**Hand-cranked table-top washer and spin dryer**

**Who needs it, and why**
- Campers, and people in small flats who have no room or connection for a washing machine.
- They want to wash a small load, drain it and spin it in one container, by hand.

**Goals**
- Wash 1 kg of dry laundry (about 3 kg soaked) in 8 L of water, with at least 7 L of room for the laundry.
- At an easy 100 turns of the crank a minute, spin with at least 10 g at the wall that holds the laundry.
- Steady hand force of at most 25 N. The crank must survive a shove of 60 N.
- Empty 8 L by gravity within 2 minutes, into a sink or bucket. The drain must reach at least 250 mm past the body.
- The user can see the water level with the machine closed.
- It opens, and comes apart for rinsing, without tools.

**Limits**
- Stowed, at most 420 mm across and 400 mm high, not counting the drain hose.
- At most 3 kg empty.

**Environment**
- Water up to 50 °C, detergent, wet worktops, wet hands.
- No leaks onto the worktop with the machine filled.
- No electricity and no tap connection.

**Must fit**
- The drain takes a common corrugated hose with a 19 mm (3/4 inch) cuff, so that the hose can be replaced.

**Volume and maker**
- 50,000 a year.
- We are a housewares firm with our own toolroom, plastics moulding and assembly lines. Outside suppliers do blow moulding, extrusion, sheet metal, turning, die casting, rubber, printing and catalogue hardware.

# The design

**What a hundred turns a minute must do**

I start with the spin. A basket turned straight by the crank at 100 rpm runs at 10.5 rad/s; at a radius of about 0.1 m that is 11 m/s², just over 1 g. Ten times that needs about three times the speed, so the drive must step up. I take 4 to 1, which gives 400 rpm and leaves something for a tired arm.

A crank on top or a drive from below? A drive from below must bring a shaft through the tub's floor, with a seal that sees detergent and lint. I put the drive in the lid and let the basket stand on a fixed pin. No shaft pierces the floor, and lifting the lid uncouples the basket, which then lifts out.

For the step-up I compare two gear pairs of module 1.5 with a 21-tooth pinion on the tub's axis. An external 84-tooth wheel puts the crank's axle 79 mm off centre; a crank disc of 108.5 mm radius would then reach 187 mm, past the tub's 171 mm rim. An internal ring of 84 teeth puts the axle only 47.25 mm off centre, and the same disc reaches 156 mm. The ring gear wins, moulded under the disc.

With the grip at 117.5 mm and an assumed drag of 0.5 N·m at the basket, the hand pushes 4 × 0.5 / 0.1175 = 17 N, before friction. A shove of 60 N makes 7.05 N·m, or 112 N at the ring's 63 mm pitch radius. Over the 11.5 mm of shared face that is roughly 20 MPa at a tooth's root, which both bear: at room temperature acetal yields at about 65 MPa and ABS at about 40.

**A grip that goes away**

The grip is 106 mm long, for a whole hand. Fixed upright it would top out at 433 mm, over the 400 mm limit. A removable crank would get lost on a campsite. So post and spindle form one elbow that folds through 90 degrees on a 5 mm steel pin. Folded, the grip lies across the disc and the post's top is the highest point, at 343 mm. The pin lies along the cranking force, so cranking doesn't fold the grip. Raised, the post's forked foot bears under the disc as a stop, and two studs on its prongs snap into the disc's cheeks.

The post is PA6 with 30% glass. With 60 N at the grip's middle, 53 mm from the spindle's root, 3.2 N·m on a section of 225 mm³ gives 14 MPa; damp, this nylon breaks at about 100.

**Basket, pivot and coupling**

The basket is a PP cone, 2 mm thick, with four flutes that drag laundry and water round. Up to the drive plate it holds about 8.4 L. It has 176 slots. A straight wall would need slides for them all; with a wall that tapers 6 degrees, core and cavity shut on each other inside each slot, and the mould needs no slides.

It stands on an 8 × 80 mm stainless pin, pressed 24 mm deep into a blind boss under the tub's floor. The hole is 7.9 mm with a band of 0 to −0.1, so that the pin starts tight at either end of the band; how much of that grip warm PP keeps as it creeps is to be tested. An acetal bush in the basket's hub carries a 5 mm pad that rests on the pin's end: about 34 N on 19.6 mm² is 1.7 MPa.

The pinion's shaft ends in a 10 mm hexagon that turns a PP drive plate. The plate is a shallow pan that closes the basket, centres its mouth with 1 mm of room, and drives it by four pointed dogs among 48 pointed teeth. The points let the lid go on with the basket at any angle.

**Lid, rim and base**

The disc runs in a well in the lid, flush with its top, on a tapered hollow axle in a 42 mm acetal bush. The pinion is acetal too, so its bush is PA6, as acetal runs badly on itself. That bush grows in the wet and is moulded 0.5 mm short. The disc is ABS, which shrinks little and evenly, so the ring gear comes out round.

The cranking reaction passes from the lid through one key into a rim band, from there through four keys into the tub, and by four screws into the base and its rubber feet. One of the tub's keys is 16 mm wide and the others 4 mm, so the band goes on one way only. It snaps over the tub's rim with 0.25 mm of room past the barb. Four acetal latches, one with a spring hook as well, swing up from the band and snap over the lid.

The tub is tinted, translucent PP from a polished cavity, so the water shows. Its floor is flat but for a sump to one side, which feeds a 19 mm spigot.

**Getting the water out**

A bought corrugated hose, held by an ear clamp, leaves through the base. A moulded outlet, 193 mm long beyond its nipple, snaps into its far end, and a tethered LDPE cap plugs that. The tightest place is the outlet's waist, 13.0 mm, where two tapered core pins meet. At a mean of about 0.7 m/s through 133 mm², 8 L take about 86 s.

**Making and assembling**

At 50,000 a year each plastic piece but the hose earns its own injection mould. That asks for even walls, 0.6 degrees of draft on most ribs and bores, and shafts and bushes that taper together. Pins, screws, washers, clamp, hose and feet are bought.

Assembly runs upward. Press the pivot pin into the tub, slip the clamp over the spigot, screw on the base and push in the feet. Push the hose through the base onto the spigot, close the clamp, then add outlet and cap. Snap on the band, press the bush into the basket and set it on its pin. Build the crank on the disc. Put bushes, pinion and crank into the lid, and fix them from below with the axle's screw and the drive plate. Fit the lid and spring the latches onto their bars, one eye first.

**Check against the brief**

- Washing 1 kg in 8 L: the water fills less than half the tub's height; how clean the load gets is to be tested.
- Laundry room, 7 L: met, about 8.4 L.
- Spin, 10 g: met. At 41.9 rad/s the flutes' crests, the nearest part of the wall at 96 mm, give 168 m/s², or 17 g.
- Hand force, 25 N: 17 N before friction, on an assumed drag; to be tested.
- Shove of 60 N: the stresses are low at the teeth and the spindle's root, the hinge is not worked out, and I expect the disc's skirt to brush the well's wall, 1 mm away. Before release the hinge must be calculated, and the well widened or the axle's boss stiffened until the skirt runs clear. To be tested.
- Draining in 2 minutes: about 86 s estimated; to be tested.
- Reach, 250 mm: met, about 296 mm past the latches.
- Visible water, and opening without tools: met.
- Coming apart for rinsing: missed. Lid and basket lift off by hand, but gears and drive plate stay in the lid and are rinsed there. A question to the buyer before release: is that enough, or must the two screws under the lid give way to fasteners that open by hand? How those would hold the axle and the drive plate through cranking, and still let go by hand, has to be worked out.
- Stowed size: met, 368 mm over the latches and 343 mm high.
- Mass, 3 kg: estimated at 2.3 kg; to be weighed.
- Leaks: to be tested at spigot, outlet, cap and rim.
- Water at 50 °C with detergent: to be tested on the mouldings, their press fits and the pinion's bush.
- Wet worktops and wet hands: not shown. With 17 N on the grip and 52 N on the feet, these need a friction of more than 0.33; with 25 N and 32 N, more than 0.78, as the push also twists the washer on its feet. Feet, grip and latches are to be tried wet; if the feet slide, they need a softer rubber or a grooved face that lets the water out.
- No electricity or tap connection: met.
- 19 mm hose cuff: met, but a new hose also needs a new ear clamp, and a tool to close it.

The weak spots are these. Drained, with 3 kg of wet laundry in it, the washer starts to tip at about 52 N × 99 mm / 380 mm = 13.5 N on the grip, less than the 17 N of cranking, so the other hand must steady the lid. A hand can slip, but a wider base can't replace it: washer and 1 kg of nearly dry laundry weigh 32 N, and at the 25 N allowed on the grip the base would have to reach 25 N × 380 mm / 32 N = 297 mm from the middle, or 594 mm across, past the limit of 420 mm. So five ridges on the lid show where that hand holds it: the thumb lies on them and the palm against the rim, between two latches and above a foot. They begin about 41 mm outside the grip's path, which leaves room for the fingers that crank. Friction adds to the 17 N, and an uneven load pulls as well: at 400 rpm, 0.1 kg at 0.1 m makes 0.1 × 0.1 × 41.9² = 18 N. So tipping is to be tested with the lid held, down to the driest load, and with the laundry to one side. The crank's circle is wide, 235 mm across, which is slow for short arms. The dogs leave the basket about 6 degrees of slack at each reversal. The last 193 mm of the drain are rigid. The washer under the drive plate spans the hexagon's hole and may dish a little if its screw is overtightened. Loads above 1 kg are not worked out.

The model that follows still has the screwed-in gears.

design.py (build123d, millimetres) builds the pieces and their assembly, and ends with product, the parts list, where each made piece names the folder of its shop programs. Its other words: bodies: what moves as one, the first standing still; joins: how the copies of a body hold; joints: a tree, each at 0 in the pose drawn; after: joints that move first; flexible: thin and springy; stops: copies that meet at the end of a range; couples: gears, screws, belts and cables; followers: pushed along until they touch; order: each copy with the way it comes from, and how far; show: about six seconds of the product at work; limbs: a latch, tab or flap that bends as part of its piece; carries: the load of its use; yearly: how many are made in a year; spec: the ratings, loads, sizes and flows of such a product; tolerances: datums, sizes and fits that matter, by piece. Part 1 of 2:

FILE: design.py
"""Hand-crank washer and spin dryer: a folding crank in the lid spins a slotted basket in a blue tub."""
from functools import cache
from math import acos, cos, degrees, pi, radians, sin, tan

from build123d import *


# All mouldings
WALL, THIN, RIB = 2.5, 2, 1.5
DRAFT = 0.6  # degrees on ribs, bosses and bores
SHUT_OFF = 3  # degrees on edges along which core and cavity shut on each other
PLAY, CLOSE, TIGHT, END_PLAY = 0.3, 0.2, 0.1, 0.8  # free fits, bearings, press fits and the shafts' end float

# Bought parts
SCREW_D, SCREW_L, AXLE_SCREW_L, CLEAR_D = 4.8, 13, 50, 5.3  # thread-forming screws
BOSS_D, PILOT_D, PILOT_L = 9.6, 3.8, 13  # their bosses
WASHER_D, WASHER_T, AXLE_WASHER_D, AXLE_WASHER_T = 15, 1.2, 30, 1.5  # ISO 7093 size 5, and a mudguard washer
PIVOT_D, PIVOT_L = 8, 80  # an ISO 2338 pin
PIN_D, PIN_L, PIN_TIGHT = 5, 40, 0.02  # an ISO 8742 pin, held by the grooves in its middle third
FOOT_D, FOOT_H, STEM_D, STEM_L = 18, 3, 10, 8  # push-in rubber feet
CLAMP_W, CLAMP_T, CLAMP_AT = 7, 0.6, 7

# Base and tub; the drain lies along their +X
DRAIN_ANGLE, FACETS = -52, 12
BASE_Z, BASE_H, BASE_R, BASE_TOP_R, BASE_FLAT = 1, 29, 145, 146.5, 3
PORT_D, PORT_Z = 24, 14
FEET, FOOT_R, HUB_D = 4, 128, 18
SCREWS, SCREW_R, CUP_D, CUP_Z = 4, 60, 15, 15
TUB_Z, TUB_H, TUB_R, TUB_ROUND = 28, 272, 171, 3
TUB_ROWS = [(0, 144, 3), (55, 154, 2.5), (115, 162.5, 2), (175, 166.5, 1.5), (235, 168.5, 0.5)]  # height, corner radius, flattening
STEP_Z, STEP_H, STEP_W = 231, 9, 4
KEY_W, KEY_H = 4, 3  # the tub's keys, in notches of the band
KEY_WIDTHS = [KEY_W, KEY_W, 16, KEY_W]  # the wide one, at the back, lets the band go on one way only
BARB, BARB_H = 0.7, 7.5  # the band snaps over the rim
SUMP_X, SUMP_W, SUMP_H, SEAT_D = 96, 26, 24, 13  # the sump, and the pivot's boss
SPIGOT_D, SPIGOT_BORE, SPIGOT_L, SPIGOT_Z = 19, 14.5, 22, -14  # for a 19 mm (3/4 inch) drain hose cuff
SPIGOT_BEAD, SPIGOT_BEAD_AT = 0.4, 18  # it snaps into a rib of the cuff

# Rim band, and the latches, measured from the bar that they swing on
BAND_R, BAND_H = 174.5, 13
BAND_BORE_R, SNAPS, SNAP_W = 166, 16, 16
SNAP_ROOM = 0.25  # between the tub's barb and the catches of the seated band
LATCHES, BAR_R, BAR_Z, BAR_D = 4, 178.5, -8, 3
LATCH_W, LATCH_T, LATCH_ROUND, LATCH_OPEN = 28, 1.6, 4, 90
LATCH_FRONT, LATCH_BACK, LATCH_TOP, LATCH_WINDOW = 4, -3.4, 13.5, 4.5
LATCH_TOE, LATCH_HEEL = 5, -4.5  # the legs' ends, which stop the open latch on the band
HOOK_W, HOOK_T, HOOK_R, HOOK_TOP, HOOK_TIP, HOOK_BACK = 4.5, 2, 5.5, 28, 19.7, -8.2
BEAD_D, LATCH_BEAD, LUG_BEAD = 1.8, (-1.9, 12.2), (-0.5, 11)  # the two snap beads

# Lid and drive; heights from the lid's top
LID_R, LID_H, CROWN_R, CROWN_H, CROWN_ROUND = 175, 12.5, 160, 1.8, 40
CATCH_W, CATCH_ROUND = 14, 0.9
LUG_R, LUG_H, LIP_H, LID_KEY_W = 180, 3.2, 19, 8
DISC_R, WELL_R = 108.5, 109.5
WELL_H, WELL_RIBS, WELL_RIB_H, WELL_RIB_END = 33, 12, 22, 7
WEEPS, WEEP_D, WEEP_R = 6, 5, 100  # drain holes in the well
HOLD_RIDGES, HOLD_R, HOLD_PITCH, HOLD_T, HOLD_W, HOLD_H = 5, 122, 7, 3.2, 30, 0.8  # the thumb's place on the lid
SKIRT_H, SPOKES, SPOKE_H, HUB_H = 30, 12, 17, 18  # under the disc
GATE_ROOM, DIMPLE_D = 0.6, 6  # room for a gate's scar; the disc's lies in a dimple under the folded grip
AXLE_D, AXLE_BORE, AXLE_BOSS_H = 22, 16, 25
SHAFT_D, HEX_AF, HEX_L = 16, 10, 12
CRANK_BUSH, PINION_BUSH = (AXLE_D, 42, 34), (SHAFT_D, 36, 24)  # shaft, length, flange
SWELL = 0.5  # the pinion's nylon bush is moulded so much shorter, as it grows in the wet
MODULE, RING_TEETH, PINION_TEETH, PRESSURE, BACKLASH = 1.5, 84, 21, 20, 0.3
RING_H, PINION_H = 28, 12
PLATE_RIBS, PLATE_RIB_H, PLATE_HOLE_D, PLATE_HOLE_R = 12, 7, 6, 112  # the drive plate
DOGS, DOG_T, DOG_LEAD, LEAD_IN = 4, 2.4, 2.5, 25  # its dogs, and the degrees of its cone and of all points
RIM_GAP, RIM_LIFT = 1, 3  # its room in the basket's collar: all round, and over the shelf

# Crank; the post is measured from its hinge
CRANK_ANGLE, FOLD = 156, 90
HINGE_X, HINGE_Z, KNUCKLE_R, CHEEK_T = 100, -6.5, 5.5, 3
POST_W, POST_FACE, POST_BACK, POST_TOP, GRIP_Z = 14, -18.5, -10.5, 34.5, 17.5
POST_POCKETS = [(10.5, 4), (27.5, 6.5)]  # height, diameter
NECK_POCKET = [(-15, 2, 1.5), (-6, -3, 1.5), (-6, 1, 1.5), (-12, 5.5, 1.5), (-15, 5.5, 1.5)]
PRONG_L, PRONG_T, PRONG_ROOT = 23.5, 2.4, 5.5  # the post's forked foot
DETENT_R, DETENT_D, DETENT_H = 21, 4.5, 0.9  # a 45 degree stud on each prong
SPINDLE_D, SPINDLE_BORE, SPINDLE_L, SPINDLE_ROUND = 13.4, 6.5, 64, 1.5
GRIP_L, GRIP_ROOT_D, GRIP_D, GRIP_BORE, GRIP_RING = 106, 19, 21.5, 17.5, 3
RIDGES, RIDGE_FIRST, RIDGE_PITCH, RIDGE_H = 5, 30, 17, 0.7

# Basket
BASKET_Z, BASKET_R, BASKET_TAPER = 49.5, 115, 6
BILGE_R, BILGE_H, BILGE_ROUND = 107, 17, 8  # the turn from floor to wall
FLUTES, FLUTE_DEPTH, FLUTE_R, FLUTE_FLANK, SHOULDER_R = 4, 17, 8, 20, 7
SLOT_ROWS = [(29, 67), (80, 118), (131, 161), (173, 203)]
SLOTS, SLOT_PITCH, SLOT_ANGLE, SLOT_FLARE = 11, 6.7, 3.3, 25  # between two flutes; degrees
ROW_STEP = 0.5  # the rows lean more than the bands between them, for the mould's shut-offs
HOLE_D, HOLE_RINGS = 4, [(112, 1), (99, 1), (89, 1), (79, 1), (64, 2), (49, 2)]  # radius, under every nth slot
SHELF_Z, BASKET_H, MOUTH_R, COLLAR_R, TEETH, ROOF_H = 207, 221, 135.5, 141.5, 48, 25  # the toothed collar, and the flutes' sloping ends
FUNNEL_D, FUNNEL_H, VANE_H, VANE_TOP, VANE_R = 40, 10, 10, 28, 72
LAND_L, THRUST_D, THRUST_H = 7, 5, 0.5  # the straight part of the pivot bush's bore, and its thrust pad

# Hose, outlet and cap
HOSE_D, HOSE_BORE, HOSE_T, FINE_W, FINE_PITCH = 21.4, 16.6, 0.4, 2.1, 3.2  # corrugated hose, nominal width 17
CUFF_L, CUFF_T, NIPPLE_L, NIPPLE_SQUEEZE, NIPPLE_BARB = 26, 0.8, 13, 0.3, 0.4  # its cuff, and the outlet's nipple in its other end
HOSE_BENDS = [(60, 17), (330, -21.5)]
COARSE_D, GROOVE_D, COARSE_PITCH, COARSE_RIBS = 19.5, 17, 8.4, 9
TAIL_L, TAIL_D, OUTLET_D, OUTLET_BORE, COLLAR_AT, COLLAR_H = 193, 18.5, 17, 15, 166, 1.2
CAP_D, CAP_T, CAP_LOBES, CAP_LOBE_R, CAP_LOBE_AT, CAP_ROLL, CAP_RIM_H = 21, 1.6, 4, 5, 7.5, 155, 4
TETHER_L, TETHER_W, TETHER_T, TETHER_BOW, RING_D = 35, 7, 1, 5, 24
PLUG_L, PLUG_T, PLUG_SQUEEZE, PLUG_NOSE = 5.5, 1.3, 0.15, 1.5
CAP_PULL, CAP_SWING = 6, 30  # the cap is pulled out, then bent aside

# What follows from them
DECK_Z = TUB_Z - BASE_Z
SEAM_Z = TUB_Z + TUB_H + WALL
TOP_Z = SEAM_Z + LID_H
BARB_Z = -WALL - BARB_H
LEDGE_Z = BARB_Z - SNAP_ROOM
PIVOT_Z = TUB_Z - SUMP_H + WALL
THRUST_Z = PIVOT_Z + PIVOT_L - BASKET_Z
SOCKET_D, SOCKET_H = PIVOT_D + CLOSE + 2 * THIN, THRUST_Z + THRUST_H + WALL
AXLE_Z = -HUB_H - CRANK_BUSH[1] - END_PLAY
PINION_Z = TOP_Z - WELL_H + THIN
SHAFT_L = PINION_BUSH[1] + END_PLAY
DRY_BUSH = (SHAFT_D, PINION_BUSH[1] - SWELL, PINION_BUSH[2])
PLATE_Z = PINION_Z - SHAFT_L - HEX_L
RATIO = RING_TEETH / PINION_TEETH
OFFSET = MODULE * (RING_TEETH - PINION_TEETH) / 2
SPIGOT_X = SUMP_X + SUMP_W / 2
CUFF_D = SPIGOT_D - TIGHT + 2 * CUFF_T
BAND_GROOVE = [(TUB_R - WALL - PLAY, -WALL), (BAND_BORE_R + RIB, BAR_Z)]  # its inner wall, from head to foot
LUG_W = LATCH_W - 2 * LATCH_T - 2 * PLAY
UP, CUT = (Align.CENTER, Align.CENTER, Align.MIN), Mode.SUBTRACT


def lean(height, angle=DRAFT):
    return abs(height) * tan(radians(angle))


def polar(r, angle):
    return r * cos(radians(angle)), r * sin(radians(angle))


def outline(*corners, plane=Plane.XZ):
    """A sketch through its corners; a third number rounds that corner or, if negative, chamfers it."""
    with BuildSketch(plane) as sketch:
        Polygon(*[c[:2] for c in corners], align=None)
        for x, y, r in (c for c in corners if any(c[2:])):
            (fillet if r > 0 else chamfer)(sketch.vertices().sort_by_distance((x, y))[0], abs(r))
    return sketch.sketch


def bead(at, r, height):
    """Four corners of a half section: a ring that stands so high on the radius r."""
    return [(r, at - 0.8 - height), (r + height, at - 0.5), (r + height, at + 0.5), (r, at + 0.8 + height)]


def turned(half_section):
    return Solid.revolve(half_section.face(), 360, Axis.Z)


def rod(d, z0, z1):
    return Solid.make_cylinder(d / 2, abs(z1 - z0), Plane.XY.offset(min(z0, z1)))


def cone(d, z0, z1, draft=DRAFT):
    """A boss or a bore, d across at z0, which narrows by its draft toward z1."""
    return Solid.make_cone(d / 2, d / 2 - lean(z1 - z0, draft), abs(z1 - z0), Plane((0, 0, z0), (1, 0, 0), (0, 0, z1 - z0)))


def wedge(length, width, height, ends, sides):
    """A block on z = 0, whose ends and sides lean in by so much."""
    return Rot(90, 0, 0) * Pos(-length / 2, 0, -width / 2) * Solid.make_wedge(length, height, width, ends, sides, length - ends, width - sides)


def pad(x0, x1, width, z0, z1, draft=DRAFT):
    """A rib or a pocket along X, which narrows by its draft from z0 toward z1."""
    return Pos((x0 + x1) / 2, 0, z0) * Rot(180 * (z1 < z0), 0, 0) * wedge(x1 - x0, width, abs(z1 - z0), lean(z1 - z0, draft), lean(z1 - z0, draft))


def dog(x0, x1, width, z0, z1):
    """A rib along X that ends at z1 in a rounded point."""
    half, way = width / 2, 1 if z1 > z0 else -1
    shoulder = z1 - way * half / tan(radians(LEAD_IN))
    side = outline((-half - lean(shoulder - z0), z0), (-half, shoulder), (0, z1, 0.25), (half, shoulder), (half + lean(shoulder - z0), z0), plane=Plane.YZ)
    return Solid.extrude(Pos(x0, 0, 0) * side.face(), (x1 - x0, 0, 0)) & pad(x0, x1, 2 * width, z0, z1)


def facets(z, r, flat):
    """The section of tub and base: bowed sides, whose middles lie inside the corners' circle."""
    step = 360 / FACETS
    with BuildSketch(Plane.XY.offset(z)) as sketch:
        with BuildLine():
            for k in range(FACETS):
                ThreePointArc(polar(r, k * step), polar(r - flat, (k + 0.5) * step), polar(r, (k + 1) * step))
        make_face()
    return sketch.sketch.face()


def base_port():
    return Plane.YZ * Pos(0, PORT_Z) * cone(PORT_D, BASE_TOP_R, BASE_R - 3 * WALL)


def base_window():
    """The sump hangs through the deck"""
    return pad(SPIGOT_X - SUMP_W - 1, BASE_R - 3 * THIN, SUMP_W + 2, DECK_Z, DECK_Z - WALL)


def make_base():
    under = DECK_Z - WALL
    with BuildPart() as base:
        loft([facets(0, BASE_R, BASE_FLAT), facets(BASE_H, BASE_TOP_R, BASE_FLAT)])
        loft([facets(0, BASE_R - THIN, BASE_FLAT), facets(under, BASE_R - THIN - lean(under), BASE_FLAT)], mode=CUT)
        loft([facets(DECK_Z, BASE_TOP_R - THIN, BASE_FLAT), facets(BASE_H, BASE_TOP_R - RIB, BASE_FLAT)], mode=CUT)
        # Ribs under the deck carry the tub's floor from a hub to the legs
        with PolarLocations(0, FEET, 180 / FEET):
            add(pad(HUB_D / 2 - 1, FOOT_R, THIN, under, FOOT_H))
        add(cone(HUB_D, under, 0))
        add(cone(SEAT_D + PLAY, DECK_Z, 0), mode=CUT)
        with PolarLocations(FOOT_R, FEET, 180 / FEET):
            add(cone(STEM_D + 2 * WALL, under, FOOT_H - BASE_Z))
            add(cone(STEM_D - TIGHT, 0, under), mode=CUT)
        # Cups for the tub's screw bosses
        with PolarLocations(SCREW_R, SCREWS):
            add(cone(CUP_D, under, CUP_Z - WALL))
            add([cone(CUP_D - 2 * THIN, DECK_Z, CUP_Z), rod(CLEAR_D, 0, CUP_Z)], mode=CUT)
        add([base_port(), base_window()], mode=CUT)
    return base.part


@cache
def tub_body(inset):
    """The faceted bowl with its round collar and its sump, so far inside the tub's outer face."""
    rim, step = TUB_R - inset, TUB_R - inset - lean(TUB_H - STEP_Z, 1)
    with BuildPart() as body:
        loft([facets(max(z, inset), r - inset, flat) for z, r, flat in TUB_ROWS])
        fillet(body.edges().group_by(Axis.Z)[0], TUB_ROUND - inset / 2)
        revolve(outline((0, STEP_Z - STEP_H), (step - STEP_W, STEP_Z - STEP_H), (step, STEP_Z), (rim, TUB_H), (0, TUB_H)))
        add(pad(SPIGOT_X - SUMP_W + inset, SPIGOT_X - inset, SUMP_W - 2 * inset, inset, inset - SUMP_H))
    return body.part


def spigot_bore():
    return Plane.YZ * Pos(0, SPIGOT_Z, SPIGOT_X) * cone(SPIGOT_BORE, SPIGOT_L, -2 * WALL)


def make_tub():
    barb_z, r = TUB_H - BARB_H, SPIGOT_D / 2
    spigot = outline((0, -1), (r, -1), *bead(SPIGOT_BEAD_AT, r, SPIGOT_BEAD), (r, SPIGOT_L, -1), (0, SPIGOT_L))
    with BuildPart() as tub:
        add(tub_body(0))
        revolve(outline((TUB_R - 1, barb_z), (TUB_R + BARB, barb_z), (TUB_R + 0.1, TUB_H), (TUB_R - 1, TUB_H)))
        for place, width in zip(PolarLocations(0, LATCHES), KEY_WIDTHS):
            add(place * pad(TUB_R - 1, BAND_R, width, barb_z, barb_z - KEY_H))
        add(Plane.YZ * Pos(0, SPIGOT_Z, SPIGOT_X) * turned(spigot))
        add([tub_body(WALL), spigot_bore()], mode=CUT)
        # The bosses for pivot and screws are blind, so the floor stays tight
        add(cone(SEAT_D, 0, -SUMP_H))
        add(rod(PIVOT_D - TIGHT, WALL - SUMP_H, WALL), mode=CUT)
        with PolarLocations(SCREW_R, SCREWS):
            add(cone(BOSS_D, 0, CUP_Z - DECK_Z))
            add(cone(PILOT_D, CUP_Z - DECK_Z, 0), mode=CUT)
    return tub.part


def band_notch():
    """Takes the lid's key"""
    return pad(BAND_BORE_R - 1, TUB_R - RIB, LID_KEY_W + PLAY, 0, BAR_Z)


def band_window():
    """Over each catch, hidden by the lid: the steel that forms the catch's ledge comes through it"""
    with BuildPart() as window:
        for z, depth, width, r in ((0, 3.2, SNAP_W + 2.4, TUB_R + BARB + 0.4), (LEDGE_Z, 1.2, SNAP_W + 0.6, TUB_R + BARB + 0.2)):
            with BuildSketch(Plane.XY.offset(z)), Locations((r, 0)):
                Rectangle(depth, width, align=(Align.MAX, Align.CENTER))
        loft(ruled=True)
    return window.part


def make_rim_band():
    with BuildPart() as band:
        # It straddles the tub's rim, and short catches inside it snap under the barb
        revolve(outline((BAND_BORE_R + 0.2, 0, -1), (BAND_R - 0.2, 0, -0.6), (BAND_R, BAR_Z), (BAND_R - 0.1, -BAND_H, -0.4), (TUB_R + BARB + 0.2, -BAND_H),
                        (TUB_R + PLAY, -WALL), *BAND_GROOVE, (BAND_BORE_R, BAR_Z)))
        catch = outline((TUB_R, LEDGE_Z), (TUB_R, BARB_Z - 1), (TUB_R + 1, -BAND_H), (TUB_R + THIN, -BAND_H), (TUB_R + THIN, LEDGE_Z))
        with PolarLocations(0, SNAPS, 180 / SNAPS):
            add(extrude(catch, SNAP_W / 2, both=True, mode=Mode.PRIVATE))
            add(band_window(), mode=CUT)
        # A bar on a web for each latch: its ends are the pivots
        with PolarLocations(BAR_R, LATCHES), Locations((0, 0, BAR_Z)):
            Box(BAR_R - BAND_R + 1, LUG_W, THIN, align=(Align.MAX, Align.CENTER, Align.CENTER))
            add(Plane.XZ.offset(-LATCH_W / 2) * make_pin(BAR_D, LATCH_W))
        for place, width in zip(PolarLocations(0, LATCHES), KEY_WIDTHS):
            add(place * pad(TUB_R - 1, BAND_R + 1, width + PLAY, -BAND_H, BARB_Z), mode=CUT)
        add(band_notch(), mode=CUT)
    return band.part


def latch_eye(y0, y1):
    """The legs spring over the ends of the band's bar."""
    return Plane.ZX * rod(BAR_D + PLAY, y0, y1)


def latch_hollow():
    """The room between the legs, under the lip and behind the front plate."""
    with BuildPart() as room:
        add(pad(HOOK_BACK, LATCH_TOE + 1, LUG_W + 3 * PLAY, LATCH_HEEL, LATCH_TOP - LATCH_T))
        add(pad(LATCH_FRONT - PLAY - LATCH_T, LATCH_TOE + 2, LATCH_W, LATCH_TOP, LATCH_WINDOW), mode=CUT)
        fillet(room.edges().filter_by_position(Axis.Z, LATCH_WINDOW + 1, LATCH_TOP), LATCH_T / 3)
    return room.part


def latch_side():
    """The legs' outline: both edges lean, as the mould shuts along them"""
    return outline((LATCH_TOE, LATCH_HEEL), (LATCH_FRONT - 0.1, LATCH_WINDOW), (LATCH_FRONT - 0.3, LATCH_TOP, 1.5),
                   (LATCH_BACK, LATCH_TOP), (LATCH_BACK - lean(LATCH_TOP - LATCH_HEEL, SHUT_OFF), LATCH_HEEL, LATCH_ROUND))


def make_latch():
    with BuildPart() as latch:
        add(pad(LATCH_BACK - 1, LATCH_TOE + 1, LATCH_W + PLAY, LATCH_HEEL, LATCH_TOP))
        extrude(latch_side(), LATCH_W, both=True, mode=Mode.INTERSECT)
        add([latch_hollow(), latch_eye(-LATCH_W, LATCH_W)], mode=CUT)
        add(Plane.XZ * Pos(LATCH_BEAD) * rod(BEAD_D, -CATCH_W / 2, CATCH_W / 2))
    return latch.part


def hook_blank(below=0):
    """The hook's flanks, from so far below its root: they lean, as the mould shuts along them"""
    return pad(HOOK_BACK - 3, LATCH_FRONT + 1, HOOK_W + 2 * lean(below, SHUT_OFF), LATCH_TOP - LATCH_T - below, HOOK_TOP + 1, SHUT_OFF)


def hook_window():
    """The lip is open under the hook."""
    return pad(HOOK_BACK, LATCH_FRONT - HOOK_T - 0.2, HOOK_W + 1, LATCH_WINDOW, LATCH_TOP)


def make_hook_latch():
    front, under, r = LATCH_FRONT - 0.2, HOOK_TOP - HOOK_T, HOOK_R - HOOK_T
    hook = outline((front, 0), (front - 0.5, HOOK_TOP, HOOK_R), (HOOK_BACK + 0.2, HOOK_TOP, HOOK_R), (HOOK_BACK, HOOK_TIP, CATCH_ROUND),
                   (HOOK_BACK + HOOK_T, HOOK_TIP, CATCH_ROUND), (HOOK_BACK + HOOK_T + 0.2, under, r), (front - HOOK_T - 0.5, under, r), (front - HOOK_T, 0))
    with BuildPart() as latch:
        add(hook_blank())
        extrude(hook, HOOK_W, both=True, mode=Mode.INTERSECT)
        add(make_latch() - hook_window())
    return latch.part


def bush_body(size, grow=0):
    """The outside of a flanged bush, whose top is at z = 0, with the key that keeps it from turning."""
    d, length, flange = size
    outside = d + CLOSE + 2 * THIN
    return cone(flange, -THIN, 0) + cone(outside + grow, -THIN, -length) + pad(d / 2 + 1, outside / 2 + 1.2 - grow, 3 - 2 * grow, -THIN, -2 * THIN + grow)


def bush(size):
    with BuildPart() as part:
        add(bush_body(size))
        add([cone(size[0] + CLOSE, 0, -size[1]), cone(size[0] + 1.2, 0, -1, 45)], mode=CUT)
    return part.part


def make_crank_bush():
    return bush(CRANK_BUSH)


def make_pinion_bush():
    return bush(DRY_BUSH)


def bush_places():
    return [(Pos(0, OFFSET, -HUB_H), CRANK_BUSH), (Pos(0, 0, THIN - WELL_H), PINION_BUSH)]

def well_ribs():
    """Spokes from the crank's boss to the well's wall, and a rib across the pinion's boss"""
    floor, low = -WELL_H - WALL, -WELL_H - WALL - WELL_RIB_H
    over_basket = BASKET_Z + BASKET_H + 4 - TOP_Z
    with BuildPart() as ribs:
        with Locations((0, OFFSET)), PolarLocations(0, WELL_RIBS):
            add(pad(AXLE_D / 2, LID_R, THIN, floor, low))
        add(pad(-LID_R, LID_R, THIN, floor, low))
        depth = outline((0, floor), (WELL_R + 1, floor), (WELL_R + 0.8, floor - WELL_RIB_END), (OFFSET, low), (0, low))
        add(Pos(0, OFFSET) * turned(depth), mode=Mode.INTERSECT)
        revolve(outline((MOUTH_R - 7, over_basket), (LID_R, over_basket), (LID_R, low), (MOUTH_R - 25, low)), mode=CUT)
    return ribs.part

def weep_holes():
    """They drain the well into the tub"""
    return [Pos(0, OFFSET) * place * cone(WEEP_D, -WELL_H, -WELL_H - WALL) for place in PolarLocations(WEEP_R, WEEPS, 180 / WELL_RIBS)]


def make_lid():
    floor, lip = -WELL_H - WALL, BAND_BORE_R - PLAY
    with BuildPart() as lid:
        revolve(outline((0, 0), (CROWN_R, 0, CROWN_ROUND), (LID_R - 0.2, -CROWN_H, 2), (LID_R, -LID_H), (LID_R - WALL, -LID_H),
                        (LID_R - WALL - 0.2, -CROWN_H - WALL, -0.6), (CROWN_R, -WALL), (0, -WALL)))
        # A lip centres the lid in the band and returns splashes
        revolve(outline((lip, -THIN), (lip - 0.2, -LIP_H, -0.7), (lip - RIB, -LIP_H), (lip - RIB - 0.2, -THIN)))
        with PolarLocations(0, LATCHES, DRAIN_ANGLE):
            add(pad(LID_R - THIN, LUG_R, LUG_W, -LID_H, LUG_H - LID_H))
            add(Plane.XZ * Pos(BAR_R, BAR_Z - LID_H) * Pos(LUG_BEAD) * rod(BEAD_D, -CATCH_W / 2, CATCH_W / 2))
        # Ridges over a foot, clear of the crank, show where the other hand holds the lid
        for k in range(HOLD_RIDGES):
            x = HOLD_R + k * HOLD_PITCH
            add(Rot(0, 0, DRAIN_ANGLE - 180 / FEET) * pad(x, x + HOLD_T, HOLD_W, -1, HOLD_H, 30))
        # The catch for the hook, and the key, with a lead-in, that passes the crank's reaction to the band
        with Locations(Rot(0, 0, DRAIN_ANGLE)):
            catch = pad(LID_R - WALL, LID_R - 0.4, CATCH_W, -2 * CROWN_H, 0)
            add(catch.fillet(CATCH_ROUND, catch.edges().group_by(Axis.Z)[-1]))
            key = pad(lip - 1, TUB_R - WALL - 2 * PLAY, LID_KEY_W, -THIN, 1 - LIP_H)
            add(key.chamfer(WALL, None, key.edges().group_by(Axis.Z)[0].filter_by(Axis.X)))
        # The gear well, with a long boss for each bush
        with Locations((0, OFFSET)):
            add(cone(2 * (WELL_R + WALL), -1, floor))
            add(cone(2 * WELL_R, 0, -WELL_H), mode=CUT)
        add(well_ribs())
        for place, (d, length, _) in bush_places():
            boss, top = d + 2 * (THIN + WALL), place.position.Z
            with Locations((0, place.position.Y)):
                add([cone(boss, floor, top - THIN), cone(boss, floor, top - length + 0.5)])
        add([place * bush_body(size, -TIGHT) for place, size in bush_places()] + weep_holes(), mode=CUT)
    return lid.part


def gear(z, teeth, addendum, dedendum, grow):
    """An involute outline with a tooth on +X and round roots, grown all round for backlash and draft."""
    pitch = MODULE * teeth / 2
    base, tip, root = pitch * cos(radians(PRESSURE)), pitch + addendum * MODULE + grow, pitch - dedendum * MODULE + grow
    foot = max(base, root + 0.1)

    def involute(r):
        return tan(acos(base / r)) - acos(base / r)

    def flank(r, k, side):
        half = (pi * MODULE / 4 + grow) / pitch + involute(pitch) - involute(max(r, base))
        return polar(r, 360 * k / teeth + side * degrees(half))

    with BuildSketch(Plane.XY.offset(z)) as sketch:
        make_face([edge for k in range(teeth) for edge in (
            Edge.make_three_point_arc(*[flank(r, k, -1) for r in (foot, pitch, tip)]),
            Edge.make_line(flank(tip, k, -1), flank(tip, k, 1)),
            Edge.make_three_point_arc(*[flank(r, k, 1) for r in (tip, pitch, foot)]),
            Edge.make_three_point_arc(flank(foot, k, 1), flank(root, k + 0.5, 0), flank(foot, k + 1, -1)))])
    return sketch.sketch.face()


def cross_hole(d, y0, y1):
    return Plane.ZX * rod(d, y0, y1)


def post_socket():
    return pad(HINGE_X + POST_FACE - 0.5, HINGE_X + KNUCKLE_R + 0.4, POST_W + 2 * PLAY, -SPOKE_H, 0)


def hinge_holes():
    """The pin's hole, through all the cheeks, and the seats of the post's two studs; both run out through the skirt"""
    return [Pos(HINGE_X, 0, HINGE_Z) * cross_hole(PIN_D + PLAY, -PIN_L / 2 - PLAY, DISC_R),
            Pos(HINGE_X - DETENT_R, 0, HINGE_Z) * cross_hole(DETENT_D, -POST_W, DISC_R)]


def make_crank_disc():
    ring_r, ring_z, flange = MODULE * (RING_TEETH / 2 + 1.25) + WALL, -WALL - RING_H, CRANK_BUSH[2]
    with BuildPart() as disc:
        # The skirt stiffens the rim, and runs clear of the well's floor
        revolve(outline((0, 0), (DISC_R, 0, -0.5), (DISC_R - lean(SKIRT_H), -SKIRT_H), (DISC_R - THIN, -SKIRT_H), (DISC_R - WALL, -WALL), (0, -WALL)))
        # Spokes pass over the pinion to a long hollow axle; the ring round it stands on the bush's flange
        with PolarLocations(0, SPOKES, 180 / SPOKES):
            add(pad(AXLE_D / 2 - 1, ring_r - 1, THIN, -WALL, -SPOKE_H))
        with PolarLocations(0, SPOKES - 2, 540 / SPOKES, 360 - 720 / SPOKES):
            add(pad(ring_r - THIN, DISC_R - 1, THIN, -WALL, -SPOKE_H))
        add(cone(flange - 1, -WALL, -HUB_H) - cone(flange - 1 - 2 * RIB, -HUB_H, -WALL))
        add(cone(AXLE_D + 2 * lean(HUB_H - WALL), -WALL, AXLE_Z) - cone(AXLE_BORE + 1, AXLE_Z, -WALL))
        add(cone(BOSS_D, -WALL, -AXLE_BOSS_H) - [cone(PILOT_D + 0.2, -AXLE_BOSS_H, -WALL), cone(BOSS_D - 2.5, -AXLE_BOSS_H, THIN - AXLE_BOSS_H, 45)])
        # Two cheeks on each side of the post carry the hinge pin from the ring gear to the skirt
        for y in (POST_W / 2 + PLAY + CHEEK_T / 2 - lean(SPOKE_H), PIN_L / 2 - CHEEK_T / 2):
            with GridLocations(0, 2 * y, 1, 2):
                add(pad((ring_r ** 2 - y ** 2) ** 0.5 - RIB, (DISC_R ** 2 - y ** 2) ** 0.5 - RIB, CHEEK_T, -WALL, -SPOKE_H))
        add([post_socket(), *hinge_holes(), cone(DIMPLE_D, 0, -GATE_ROOM, 60)], mode=CUT)
        spaces = loft([gear(z, RING_TEETH, 1.25, 1, BACKLASH / 4 - lean(z - ring_z)) for z in (ring_z, -WALL)], ruled=True, mode=Mode.PRIVATE)
        add(cone(2 * ring_r, -WALL, ring_z) - spaces)
    return disc.part


def post_cores():
    """From the post's back: the spindle's bore between two pockets, and the gap between the prongs"""
    tip = POST_FACE - SPINDLE_L
    with BuildPart() as bores:
        with Locations(Plane.YZ * Pos(0, GRIP_Z)):
            add([cone(SPINDLE_BORE, HINGE_Z, tip + PILOT_L), cone(PILOT_D + 0.2, tip + PILOT_L, tip)])
        for z, d in POST_POCKETS:
            add(Plane.YZ * Pos(0, z) * cone(d, HINGE_Z, POST_FACE + 4))
    with BuildPart() as fork:
        with BuildSketch(Plane.YZ.offset(KNUCKLE_R)), Locations((0, -PRONG_ROOT)):
            RectangleRounded(POST_W - 2 * PRONG_T, PRONG_L, WALL, align=(Align.CENTER, Align.MAX))
        extrude(amount=-3 * KNUCKLE_R, taper=DRAFT)
    return bores.part, fork.part


def make_crank_post():
    half, foot = POST_W / 2, -HINGE_Z - WALL
    with BuildPart() as post:
        # With the grip up, the long foot bears under the disc and stops it
        with BuildSketch(Plane.XZ):
            add(outline((POST_FACE, POST_TOP + 1), (POST_FACE, 0), (-foot, -KNUCKLE_R - THIN, 4), (-foot, -PRONG_L, 1), (foot, -PRONG_L, 1), (KNUCKLE_R, 0),
                        (KNUCKLE_R, KNUCKLE_R, KNUCKLE_R - 0.1), (POST_BACK, KNUCKLE_R, 4), (POST_BACK - 1, POST_TOP + 1), plane=Plane.XY))
        extrude(amount=half, both=True, taper=DRAFT)
        arch = outline((-half, -POST_TOP), (half, -POST_TOP), (half, POST_TOP, KNUCKLE_R), (-half, POST_TOP, KNUCKLE_R), plane=Plane.YZ)
        root = SPINDLE_D / 2 + SPINDLE_ROUND + 0.1
        spindle = outline((0, 1), (root, 1), (root, 0), (SPINDLE_D / 2, 0, SPINDLE_ROUND), (SPINDLE_D / 2 - lean(SPINDLE_L), -SPINDLE_L), (0, -SPINDLE_L))
        add(Plane.YZ * Pos(0, GRIP_Z, POST_FACE) * turned(spindle))
        extrude(arch, 2 * SPINDLE_L, both=True, mode=Mode.INTERSECT)
        add([*post_cores(), cross_hole(PIN_D - PIN_TIGHT, -half, half)], mode=CUT)
        # The neck is cored from both sides; the studs spring into the disc's cheeks and keep the grip up
        for way in (1, -1):
            extrude(outline(*NECK_POCKET, plane=Plane.XZ.offset(way * half)), half - THIN, (0, way, 0), taper=2, mode=CUT)
            add(Plane.XZ * Pos(0, -DETENT_R) * cone(DETENT_D + PLAY, way * half, way * (half + DETENT_H), 45))
    return post.part


def grip_bores():
    """The bearing, sunk to clear the spindle's root, and the wider mouth in which the washer catches its shoulder."""
    shoulder = SPINDLE_L - 2 * PLAY
    return cone(SPINDLE_D + PLAY, 0, shoulder) + cone(SPINDLE_D + 2 * SPINDLE_ROUND, 0, THIN, 45), cone(GRIP_BORE, GRIP_L, shoulder)


def make_grip():
    r, ridges = GRIP_D / 2, [RIDGE_FIRST + k * RIDGE_PITCH for k in range(RIDGES)]
    with BuildPart() as grip:
        with BuildSketch(Plane.XZ):
            with BuildLine():
                Polyline((r, ridges[-1]), (r, GRIP_L), (0, GRIP_L), (0, 0), (GRIP_ROOT_D / 2, 0), (r, ridges[0]))
                for a, b in zip(ridges, ridges[1:]):
                    SagittaArc((r, a), (r, b), RIDGE_H)
            make_face()
        revolve()
        fillet(grip.faces().filter_by(Plane.XY).edges(), 1)
        revolve(outline((r + 0.4, GRIP_L - GRIP_RING - 0.8), (r + 0.4, GRIP_L - GRIP_RING + 0.8), (r - 0.4, GRIP_L - GRIP_RING)), mode=CUT)
        add(grip_bores(), mode=CUT)
    return grip.part


def hexagon(across, z, length):
    with BuildPart() as drive:
        with BuildSketch(Plane.XY.offset(z)):
            RegularPolygon(across / 2, 6, major_radius=False)
        extrude(amount=-length, taper=DRAFT)
    return drive.part


def make_pinion():
    with BuildPart() as pinion:
        loft([gear(z, PINION_TEETH, 1, 1.25, -BACKLASH / 4 - lean(z)) for z in (0, PINION_H)], ruled=True)
        # The hexagon ends short of the plate's face, so the washer clamps the plate and clears the gate's scar
        add([cone(SHAFT_D, 0, -SHAFT_L), hexagon(HEX_AF, -SHAFT_L, HEX_L - GATE_ROOM)])
        # Wheel and shaft are cored down to the screw's pilot hole
        add([cone(SHAFT_D + 3 * THIN, PINION_H, WALL, 3), cone(SHAFT_D - 2 * WALL, WALL, WALL - SHAFT_L, 1),
             cone(PILOT_D + 0.2, WALL - SHAFT_L, -SHAFT_L - HEX_L)], mode=CUT)
    return pinion.part


def basket_r(z):
    return BASKET_R + lean(z, BASKET_TAPER)


def flute(inset):
    """The section of a flute in a wall at x = 0: a vee with a round bottom and round shoulders."""
    apex, x = FLUTE_R - FLUTE_DEPTH - (FLUTE_R + inset) / sin(radians(FLUTE_FLANK)), -1.5 - inset
    y, r = lean(x - apex, FLUTE_FLANK), SHOULDER_R - inset
    return outline((apex, 0, FLUTE_R + inset), (x, -y, r), (x + 1, -y - 10), (5, 0), (x + 1, y + 10), (x, y, r), plane=Plane.XY)


def slot_ends(z0, z1):
    """The wall's outside at the foot and at the head of a row of slots."""
    return (basket_r(z0) - ROW_STEP, z0), (basket_r(z1) + ROW_STEP, z1)


@cache
def basket_body(inset):
    """The fluted cone and its round collar, so far inside the basket's outer face."""
    r, z, shelf = BILGE_ROUND - inset, BILGE_H + 0.6 * inset, SHELF_Z - THIN + inset
    rows = [(x - inset, height) for row in SLOT_ROWS for x, height in slot_ends(*row)]
    mouth, collar = MOUTH_R + (THIN - inset) * 0.7, COLLAR_R + THIN - inset
    knee = mouth - lean(ROOF_H, LEAD_IN)
    with BuildPart() as body:
        revolve(outline((0, inset), (BILGE_R - 0.6 * inset, inset, r), (basket_r(z) - inset, z, r), *rows, (mouth, shelf), (0, shelf)))
        groove = extrude(Rot(0, BASKET_TAPER, 0) * flute(inset), BASKET_H + 10, both=True, mode=Mode.PRIVATE)
        with PolarLocations(BASKET_R, FLUTES):
            add(groove, mode=CUT)
        # The flutes run out under the collar, clear of the drive plate's cone
        revolve(outline((0, shelf - ROOF_H - FLUTE_DEPTH), (knee - FLUTE_DEPTH, shelf - ROOF_H - FLUTE_DEPTH), (knee, shelf - ROOF_H), (mouth, shelf),
                        (collar, shelf), (collar + lean(BASKET_H - shelf), BASKET_H), (0, BASKET_H)))
    return body.part


def slot_angles(every=1):
    return [(k + 0.5) * 360 / FLUTES + (n - SLOTS // 2) * SLOT_PITCH for k in range(FLUTES) for n in range(0, SLOTS, every)]


def basket_slots(side):
    """Each slot flares outward (1) and inward (-1) from a waist that crosses the wall on a slant."""
    slots = []
    for row in SLOT_ROWS:
        (r0, z0), (r1, z1) = slot_ends(*row)
        foot, head = Vector(r0 + 0.1, 0, z0), Vector(r1 - THIN - 0.15, 0, z1)
        waist = Plane((foot + head) / 2, (0, 1, 0), Vector(0, side, 0).cross(head - foot))
        slot = waist * wedge(basket_r(z1) * radians(SLOT_ANGLE), z1 - z0, WALL, -lean(WALL, SLOT_FLARE), 0)
        slots += [Rot(0, 0, a) * slot for a in slot_angles()]
    return slots


def basket_holes():
    return [Pos(polar(r, a)) * rod(HOLE_D, -1, BILGE_H) for r, every in HOLE_RINGS for a in slot_angles(every)]


def basket_socket():
    """A funnel, which finds the pin, and the seat of the pivot bush, relieved for its gate"""
    r = (SOCKET_D - TIGHT) / 2
    return turned(outline((0, 0), (FUNNEL_D / 2, 0), (r, FUNNEL_H), (r - lean(SOCKET_H - FUNNEL_H), SOCKET_H), (THIN, SOCKET_H), (1, SOCKET_H + 0.6), (0, SOCKET_H + 0.6)))


def basket_ribs():
    """The hub, the vanes that stiffen the floor and stir the load, and the collar's pointed teeth"""
    r, top = SOCKET_D / 2 + THIN, SOCKET_H + THIN
    with BuildPart() as ribs:
        with PolarLocations(0, FLUTES):
            add(pad(r - 1, BASKET_R, THIN, 1, VANE_TOP))
        with PolarLocations(0, FLUTES, 180 / FLUTES):
            add(pad(r - 1, VANE_R, THIN, 1, VANE_H / 2))
        revolve(outline((0, VANE_TOP + 1), (BASKET_R, VANE_H), (BASKET_R, top), (0, top)), mode=CUT)
        revolve(outline((0, 1), (FUNNEL_D / 2 + THIN, 1), (r, FUNNEL_H + 1), (r - lean(top - FUNNEL_H), top, 1.5), (0, top)))
        add(basket_body(THIN / 2), mode=Mode.INTERSECT)
        with PolarLocations(0, TEETH, 180 / TEETH):
            add(dog(MOUTH_R + 0.1, COLLAR_R + 1, RIB, SHELF_Z, BASKET_H))
    return ribs.part


def make_basket():
    with BuildPart() as basket:
        add(basket_body(0))
        add(basket_body(THIN), mode=CUT)
        add(basket_ribs())
        add([basket_socket(), *basket_holes()], mode=CUT)
        add(basket_slots(1) + basket_slots(-1), mode=CUT)
    return basket.part


def make_pivot_bush():
    """A cup that runs on the pivot pin; a pad under its roof stands on the pin's end and carries the load."""
    length, end = SOCKET_H - FUNNEL_H, THRUST_Z - FUNNEL_H
    roof, bore = end + THRUST_H, (PIVOT_D + CLOSE) / 2
    land = roof - LAND_L
    with BuildPart() as cup:
        add(cone(SOCKET_D, 0, length))
        chamfer(cup.edges().group_by(Axis.Z)[-1], THIN)
        revolve(outline((0, 0), (SOCKET_D / 2 - 0.5, 0), (bore + lean(land - RIB), RIB), (bore, land), (bore, roof), (0, roof)), mode=CUT)
        add(cone(THRUST_D + 2 * THRUST_H, roof, end, 45))
    return cup.part


def plate_holes():
    return PolarLocations(PLATE_HOLE_R, PLATE_RIBS, 180 / PLATE_RIBS) * cone(PLATE_HOLE_D, THIN, 0)


def make_drive_plate():
    knee, top = BASKET_Z + SHELF_Z + RIM_LIFT - PLATE_Z, BASKET_Z + BASKET_H - PLATE_Z
    r = MOUTH_R - RIM_GAP
    foot = r - lean(knee, LEAD_IN)
    with BuildPart() as plate:
        with PolarLocations(0, PLATE_RIBS):
            add(pad(SHAFT_D / 2, r, RIB, THIN, THIN + PLATE_RIB_H))
        add(cone(2 * (r - 1), knee, 0, LEAD_IN), mode=Mode.INTERSECT)
        add(cone(SHAFT_D + THIN, THIN, HEX_L))
        # A pan: its cone draws the basket's collar to the middle, and its rim then runs inside the teeth
        revolve(outline((0, 0), (foot, 0, 3), (r - lean(top - knee), knee), (r, top), (r - THIN, top), (r - THIN - lean(top - knee), knee + 0.4),
                        (foot - 1.3, THIN, 1), (0, THIN)))
        # Pointed dogs drop between the teeth; the first is longer, and chooses the side for all
        for k in range(DOGS):
            add(Rot(0, 0, k * 360 / DOGS) * dog(r - 1, COLLAR_R - 2 * RIM_GAP, DOG_T, top, knee - 0.5 + DOG_LEAD * (k > 0)))
        add([hexagon(HEX_AF + 0.1, HEX_L, HEX_L), *plate_holes()], mode=CUT)
    return plate.part


def hose_path():
    """From the cuff to the straight end that holds the outlet."""
    with BuildLine() as path:
        last = Line((0, 0), (CUFF_L, 0))
        for radius, angle in HOSE_BENDS:
            last = JernArc(last @ 1, last % 1, radius, angle)
        Line(last @ 1, last @ 1 + last % 1 * NIPPLE_L)
    return path.wire()


def hose_body(inside):
    """The hose as a solid: to its outer face (0), or to its inner one (1)."""
    path, wall = hose_path(), inside * HOSE_T
    root, crest, half, cuff = HOSE_BORE / 2 + HOSE_T - wall, HOSE_D / 2 - wall, FINE_W / 2 - wall, CUFF_D / 2 - inside * CUFF_T
    rib = outline((0, -half), (crest, -half, 0.9 - wall), (crest, half, 0.9 - wall), (0, half))
    with BuildPart() as body:
        with BuildSketch(Plane.YZ):
            Circle(root)
        sweep(path=path)
        ribs_at = [path.length - (k + 0.5) * FINE_PITCH for k in range(int((path.length - CUFF_L) / FINE_PITCH))]
        with Locations([path.location_at(at / path.length) for at in ribs_at]):
            add(turned(rib))
        add(Plane.YZ * turned(outline((0, 0), (cuff, 0), *bead(SPIGOT_BEAD_AT, cuff, SPIGOT_BEAD), (cuff, CUFF_L - 2 - inside), (root - 0.5, CUFF_L - inside), (0, CUFF_L - inside))))
    return body.part


def make_hose():
    with BuildPart() as hose:
        add(hose_body(0))
        add(hose_body(1), mode=CUT)
        split(bisect_by=Plane.YZ.offset(1))
    return hose.part


def outlet_bores():
    """Two core pins meet in the middle; the outer one sizes the plug's seat."""
    middle = (TAIL_L - NIPPLE_L) / 2
    return cone(OUTLET_BORE, -NIPPLE_L, middle, 0.55), cone(OUTLET_BORE, TAIL_L, middle, 0.55)


def make_hose_outlet():
    nipple, crest, groove, end = HOSE_BORE / 2 + NIPPLE_SQUEEZE, COARSE_D / 2, GROOVE_D / 2, OUTLET_D / 2
    # The nipple stretches the hose's last grooves, and a barb snaps into each rib between them
    barbs = [(r, z - k * FINE_PITCH) for k in (2.5, 1.5, 0.5) for r, z in ((nipple, -0.6), (nipple + NIPPLE_BARB, 0.2), (nipple + NIPPLE_BARB, 0.6), (nipple, 0.6))]
    coarse = [(r, k * COARSE_PITCH + z) for k in range(COARSE_RIBS) for r, z in ((crest, 1), (crest, COARSE_PITCH - THIN), (groove, COARSE_PITCH - 1), (groove, COARSE_PITCH))]
    with BuildPart() as outlet:
        revolve(outline((0, -NIPPLE_L), (nipple - 0.5, -NIPPLE_L), (nipple, THIN - NIPPLE_L), *barbs, (nipple, 0), (crest - 0.5, 0), *coarse,
                        (TAIL_D / 2, COARSE_RIBS * COARSE_PITCH + 1), *bead(COLLAR_AT, end, COLLAR_H), (end, TAIL_L), (0, TAIL_L)))
        add(outlet_bores(), mode=CUT)
    return outlet.part

def ring_bore(top=-TETHER_L):
    return cone(OUTLET_D + 1.2, -TETHER_L - CAP_T, top)

def make_hose_cap():
    r, x = OUTLET_BORE / 2 + PLUG_SQUEEZE, RING_D / 2 - CAP_T
    with BuildPart() as cap:
        with BuildSketch() as head:
            Circle(CAP_D / 2)
            with PolarLocations(CAP_LOBE_AT, CAP_LOBES):
                Circle(CAP_LOBE_R)
            fillet(head.vertices(), CAP_LOBE_R - 1)
        extrude(amount=CAP_T)
        # A short rim goes over the outlet's end
        add(rod(OUTLET_D + 2.6, -CAP_RIM_H, 0))
        add(ring_bore(0), mode=CUT)
        # The hollow plug has a tapered nose, and presses into the outlet's bore
        revolve(outline((r - 0.6, -PLUG_L), (r - lean(PLUG_L - PLUG_NOSE), PLUG_NOSE - PLUG_L), (r, 0), (r - PLUG_T - 0.1, 0), (r - PLUG_T, -PLUG_L)))
        # The ring behind the outlet's collar, and the bowed tether
        add(cone(RING_D, -TETHER_L, -TETHER_L - CAP_T, 2))
        add(ring_bore(), mode=CUT)
        with BuildSketch(Plane.XZ):
            SlotArc(Edge.make_three_point_arc((x, CAP_T / 2), (x + TETHER_BOW, -TETHER_L / 2), (x, -TETHER_L - CAP_T / 2)), TETHER_T)
        extrude(amount=TETHER_W / 2, both=True)
    return cap.part


def make_hose_clamp():
    with BuildPart() as clamp:
        with BuildSketch():
            Circle(CUFF_D / 2 + CLAMP_T)
            with Locations((CUFF_D / 2 + 1, 0)):
                RectangleRounded(4, 6, 1)
            Circle(CUFF_D / 2, mode=CUT)
        extrude(amount=CLAMP_W)
    return clamp.part


def make_screw(length):
    r = SCREW_D / 2
    with BuildPart() as screw:
        revolve(outline((0, -length), (0.5, -length), (r, 1.6 * r - length), (r, 0), (1.9 * r, 0), (1.9 * r, 4, 2), (0, 4)))
        with Locations((0, 0, 4)), PolarLocations(0, 2, angular_range=180):
            Box(SCREW_D, 1, 4, mode=CUT)
    return screw.part


def make_washer(d, t):
    with BuildPart() as washer:
        Cylinder(d / 2, t, align=UP)
        Hole(CLEAR_D / 2)
    return washer.part


def make_pin(d, length):
    with BuildPart() as pin:
        Cylinder(d / 2, length, align=UP)
        chamfer(pin.edges().filter_by(GeomType.CIRCLE), d / 10)
    return pin.part


def make_foot():
    with BuildPart() as foot:
        revolve(outline((0, STEM_L), (STEM_D / 2, STEM_L, -1), (STEM_D / 2, 0), (FOOT_D / 2, 0), (FOOT_D / 2 - 1, -FOOT_H), (0, -FOOT_H)))
    return foot.part


# Where the pieces stand
DRAIN, FLIP = Rot(0, 0, DRAIN_ANGLE), Rot(180, 0, 0)
BARS = [DRAIN * place * Pos(0, 0, SEAM_Z + BAR_Z) for place in PolarLocations(BAR_R, LATCHES)]
DISC = Pos(0, OFFSET, TOP_Z) * Rot(0, 0, CRANK_ANGLE)
POST = DISC * Pos(HINGE_X, 0, HINGE_Z)
SPINDLE = POST * Pos(POST_FACE, 0, GRIP_Z) * Rot(0, -90, 0)
ROTOR = Rot(0, 0, RATIO * (CRANK_ANGLE + 90) - 90)
HOSE = DRAIN * Pos(SPIGOT_X, 0, TUB_Z + SPIGOT_Z)
OUTLET = HOSE * Pos(hose_path() @ 1) * Rot(0, 0, sum(angle for _, angle in HOSE_BENDS)) * Rot(0, 90, 90 + CAP_ROLL)
CAP = OUTLET * Pos(0, 0, TAIL_L)
AXLE_END = DISC * Pos(0, 0, AXLE_Z) * FLIP
RETAINERS = [Pos(0, 0, PLATE_Z) * FLIP, SPINDLE * Pos(0, 0, SPINDLE_L)]

if __name__ == "__main__":
    latch, screw, washer, foot = make_latch(), make_screw(SCREW_L), make_washer(WASHER_D, WASHER_T), make_foot()
    assembly = Compound(children=[
        DRAIN * Pos(0, 0, TUB_Z) * make_tub(),  # Tub-1
        DRAIN * Pos(0, 0, BASE_Z) * make_base(),  # Base-1
        DRAIN * Pos(0, 0, SEAM_Z) * make_rim_band(),  # Rim band-1
        BARS[0] * make_hook_latch(),  # Hook latch-1
        *[place * latch for place in BARS[1:]],  # Latch
        Pos(0, 0, TOP_Z) * make_lid(),  # Lid-1
        Pos(0, OFFSET, TOP_Z - HUB_H) * make_crank_bush(),  # Crank bush-1
        Pos(0, 0, PINION_Z) * make_pinion_bush(),  # Pinion bush-1
        DISC * make_crank_disc(),  # Crank disc-1
        POST * make_crank_post(),  # Crank post-1
        SPINDLE * Pos(0, 0, PLAY) * make_grip(),  # Grip-1
        ROTOR * Pos(0, 0, PINION_Z) * make_pinion(),  # Pinion-1
        ROTOR * Pos(0, 0, PLATE_Z) * make_drive_plate(),  # Drive plate-1
        ROTOR * Pos(0, 0, BASKET_Z) * make_basket(),  # Basket-1
        Pos(0, 0, BASKET_Z + FUNNEL_H) * make_pivot_bush(),  # Pivot bush-1
        HOSE * make_hose(),  # Hose-1
        OUTLET * make_hose_outlet(),  # Hose outlet-1
        CAP * make_hose_cap(),  # Hose cap-1
        HOSE * Pos(CLAMP_AT, 0, 0) * Rot(0, 90, 45) * make_hose_clamp(),  # Hose clamp-1
        Pos(0, 0, PIVOT_Z) * make_pin(PIVOT_D, PIVOT_L),  # Pivot pin-1
        POST * Rot(90, 0, 0) * Pos(0, 0, -PIN_L / 2) * make_pin(PIN_D, PIN_L),  # Hinge pin-1
        AXLE_END * make_washer(AXLE_WASHER_D, AXLE_WASHER_T),  # Axle washer-1
        AXLE_END * Pos(0, 0, AXLE_WASHER_T) * make_screw(AXLE_SCREW_L),  # Axle screw-1
        *[place * washer for place in RETAINERS],  # Washer
        *[place * Pos(0, 0, WASHER_T) * screw for place in RETAINERS],  # Screw
        *[DRAIN * place * Pos(0, 0, BASE_Z + CUP_Z - WALL) * FLIP * screw for place in PolarLocations(SCREW_R, SCREWS)],  # Screw
        *[DRAIN * place * Pos(0, 0, FOOT_H) * foot for place in PolarLocations(FOOT_R, FEET, 180 / FEET)],  # Foot
    ])


def made(folder, material, finish="#eef0f8 plastic", **more):
    return {"folder": folder, "material": material, "finish": finish, **more}


def stainless(name, material="stainless steel 304", **more):
    return {"bought": name, "material": material, "finish": "stainless steel", **more}


def joint(name, kind, on, moves, axis, **more):
    return {"name": name, "type": kind, "on": on, "moves": moves, "at": axis.position, "axis": axis.direction, **more}


def put(way, travel, *copies):
    return {"put": list(copies), "from": way, "travel": travel}


ABOVE, BELOW = [0, 0, 1], [0, 0, -1]
CLIPS = {"hook latch": "Hook latch-1", "latch 1": "Latch-1", "latch 2": "Latch-2", "latch 3": "Latch-3"}
PRONGS = {"left prong": 1, "right prong": -1}
UNLATCHED, LIFT = dict.fromkeys(CLIPS, LATCH_OPEN), 100
product = {
    "name": "Hand-crank washer and spin dryer",
    "yearly": 50000,
    "pieces": {
        "Tub": made("tub", "PP", "clear #1f8fff plastic"),
        "Base": made("base", "PP"),
        "Rim band": made("rim_band", "PP"),
        "Latch": made("latch", "acetal (POM)", flexible=True),
        "Hook latch": made("hook_latch", "acetal (POM)", flexible=True),
        "Lid": made("lid", "PP"),
        "Crank bush": made("crank_bush", "acetal (POM)"),
        "Pinion bush": made("pinion_bush", "PA6"),
        "Crank disc": made("crank_disc", "ABS"),
        "Crank post": made("crank_post", "PA6-GF30", "black plastic"),
        "Grip": made("grip", "PP"),
        "Pinion": made("pinion", "acetal (POM)"),
        "Drive plate": made("drive_plate", "PP"),
        "Basket": made("basket", "PP"),
        "Pivot bush": made("pivot_bush", "acetal (POM)"),
        "Hose": {"bought": f"corrugated drain hose {HOSE_D} x {HOSE_BORE} with a {SPIGOT_D} mm cuff", "material": "LDPE", "finish": "#eef0f8 plastic", "flexible": True},
        "Hose outlet": made("hose_outlet", "PP"),
        "Hose cap": made("hose_cap", "LDPE", flexible=True),
        "Hose clamp": stainless("ear hose clamp 22.6 x 7"),
        "Pivot pin": stainless(f"ISO2338 {PIVOT_D}x{PIVOT_L}"),
        "Hinge pin": stainless(f"ISO 8742 centre-grooved pin {PIN_D} x {PIN_L}"),
        "Axle washer": stainless(f"mudguard washer {CLEAR_D} x {AXLE_WASHER_D} x {AXLE_WASHER_T}"),
        "Axle screw": stainless(f"TAPPING {SCREW_D}x{AXLE_SCREW_L}"),
        "Washer": stainless(f"ISO 7093 large washer {CLEAR_D} x {WASHER_D} x {WASHER_T}"),
        "Screw": stainless(f"TAPPING {SCREW_D}x{SCREW_L}"),
        "Foot": {"bought": f"push-in rubber foot {FOOT_D} x {FOOT_H}", "material": "rubber EPDM", "finish": "black rubber"},
    },
    "bodies": {
        "frame": ["Tub-1"],
        "lid": ["Lid-1", "Crank bush-1", "Pinion bush-1"],
        "disc": ["Crank disc-1", "Axle washer-1", "Axle screw-1"],
        "pinion": ["Pinion-1", "Drive plate-1", "Washer-1", "Screw-1"],
        "post": ["Crank post-1", "Hinge pin-1", "Washer-2", "Screw-2"],
        "grip": ["Grip-1"],
        "basket": ["Basket-1", "Pivot bush-1"],
        "cap": ["Hose cap-1"],
        **{name: [copy] for name, copy in CLIPS.items()},
    },
    "joins": [
        ["Pivot pin-1", "Tub-1", "press"], ["Pivot bush-1", "Basket-1", "press"],
        ["Crank bush-1", "Lid-1", "press"], ["Pinion bush-1", "Lid-1", "press"], ["Hinge pin-1", "Crank post-1", "press"],
        ["Rim band-1", "Tub-1", "snap"], ["Hose outlet-1", "Hose-1", "snap"],
        ["Hose-1", "Tub-1", "clamp"], ["Hose clamp-1", "Hose-1", "clamp"], *[[f"Foot-{k + 1}", "Base-1", "press"] for k in range(FEET)],
    ],
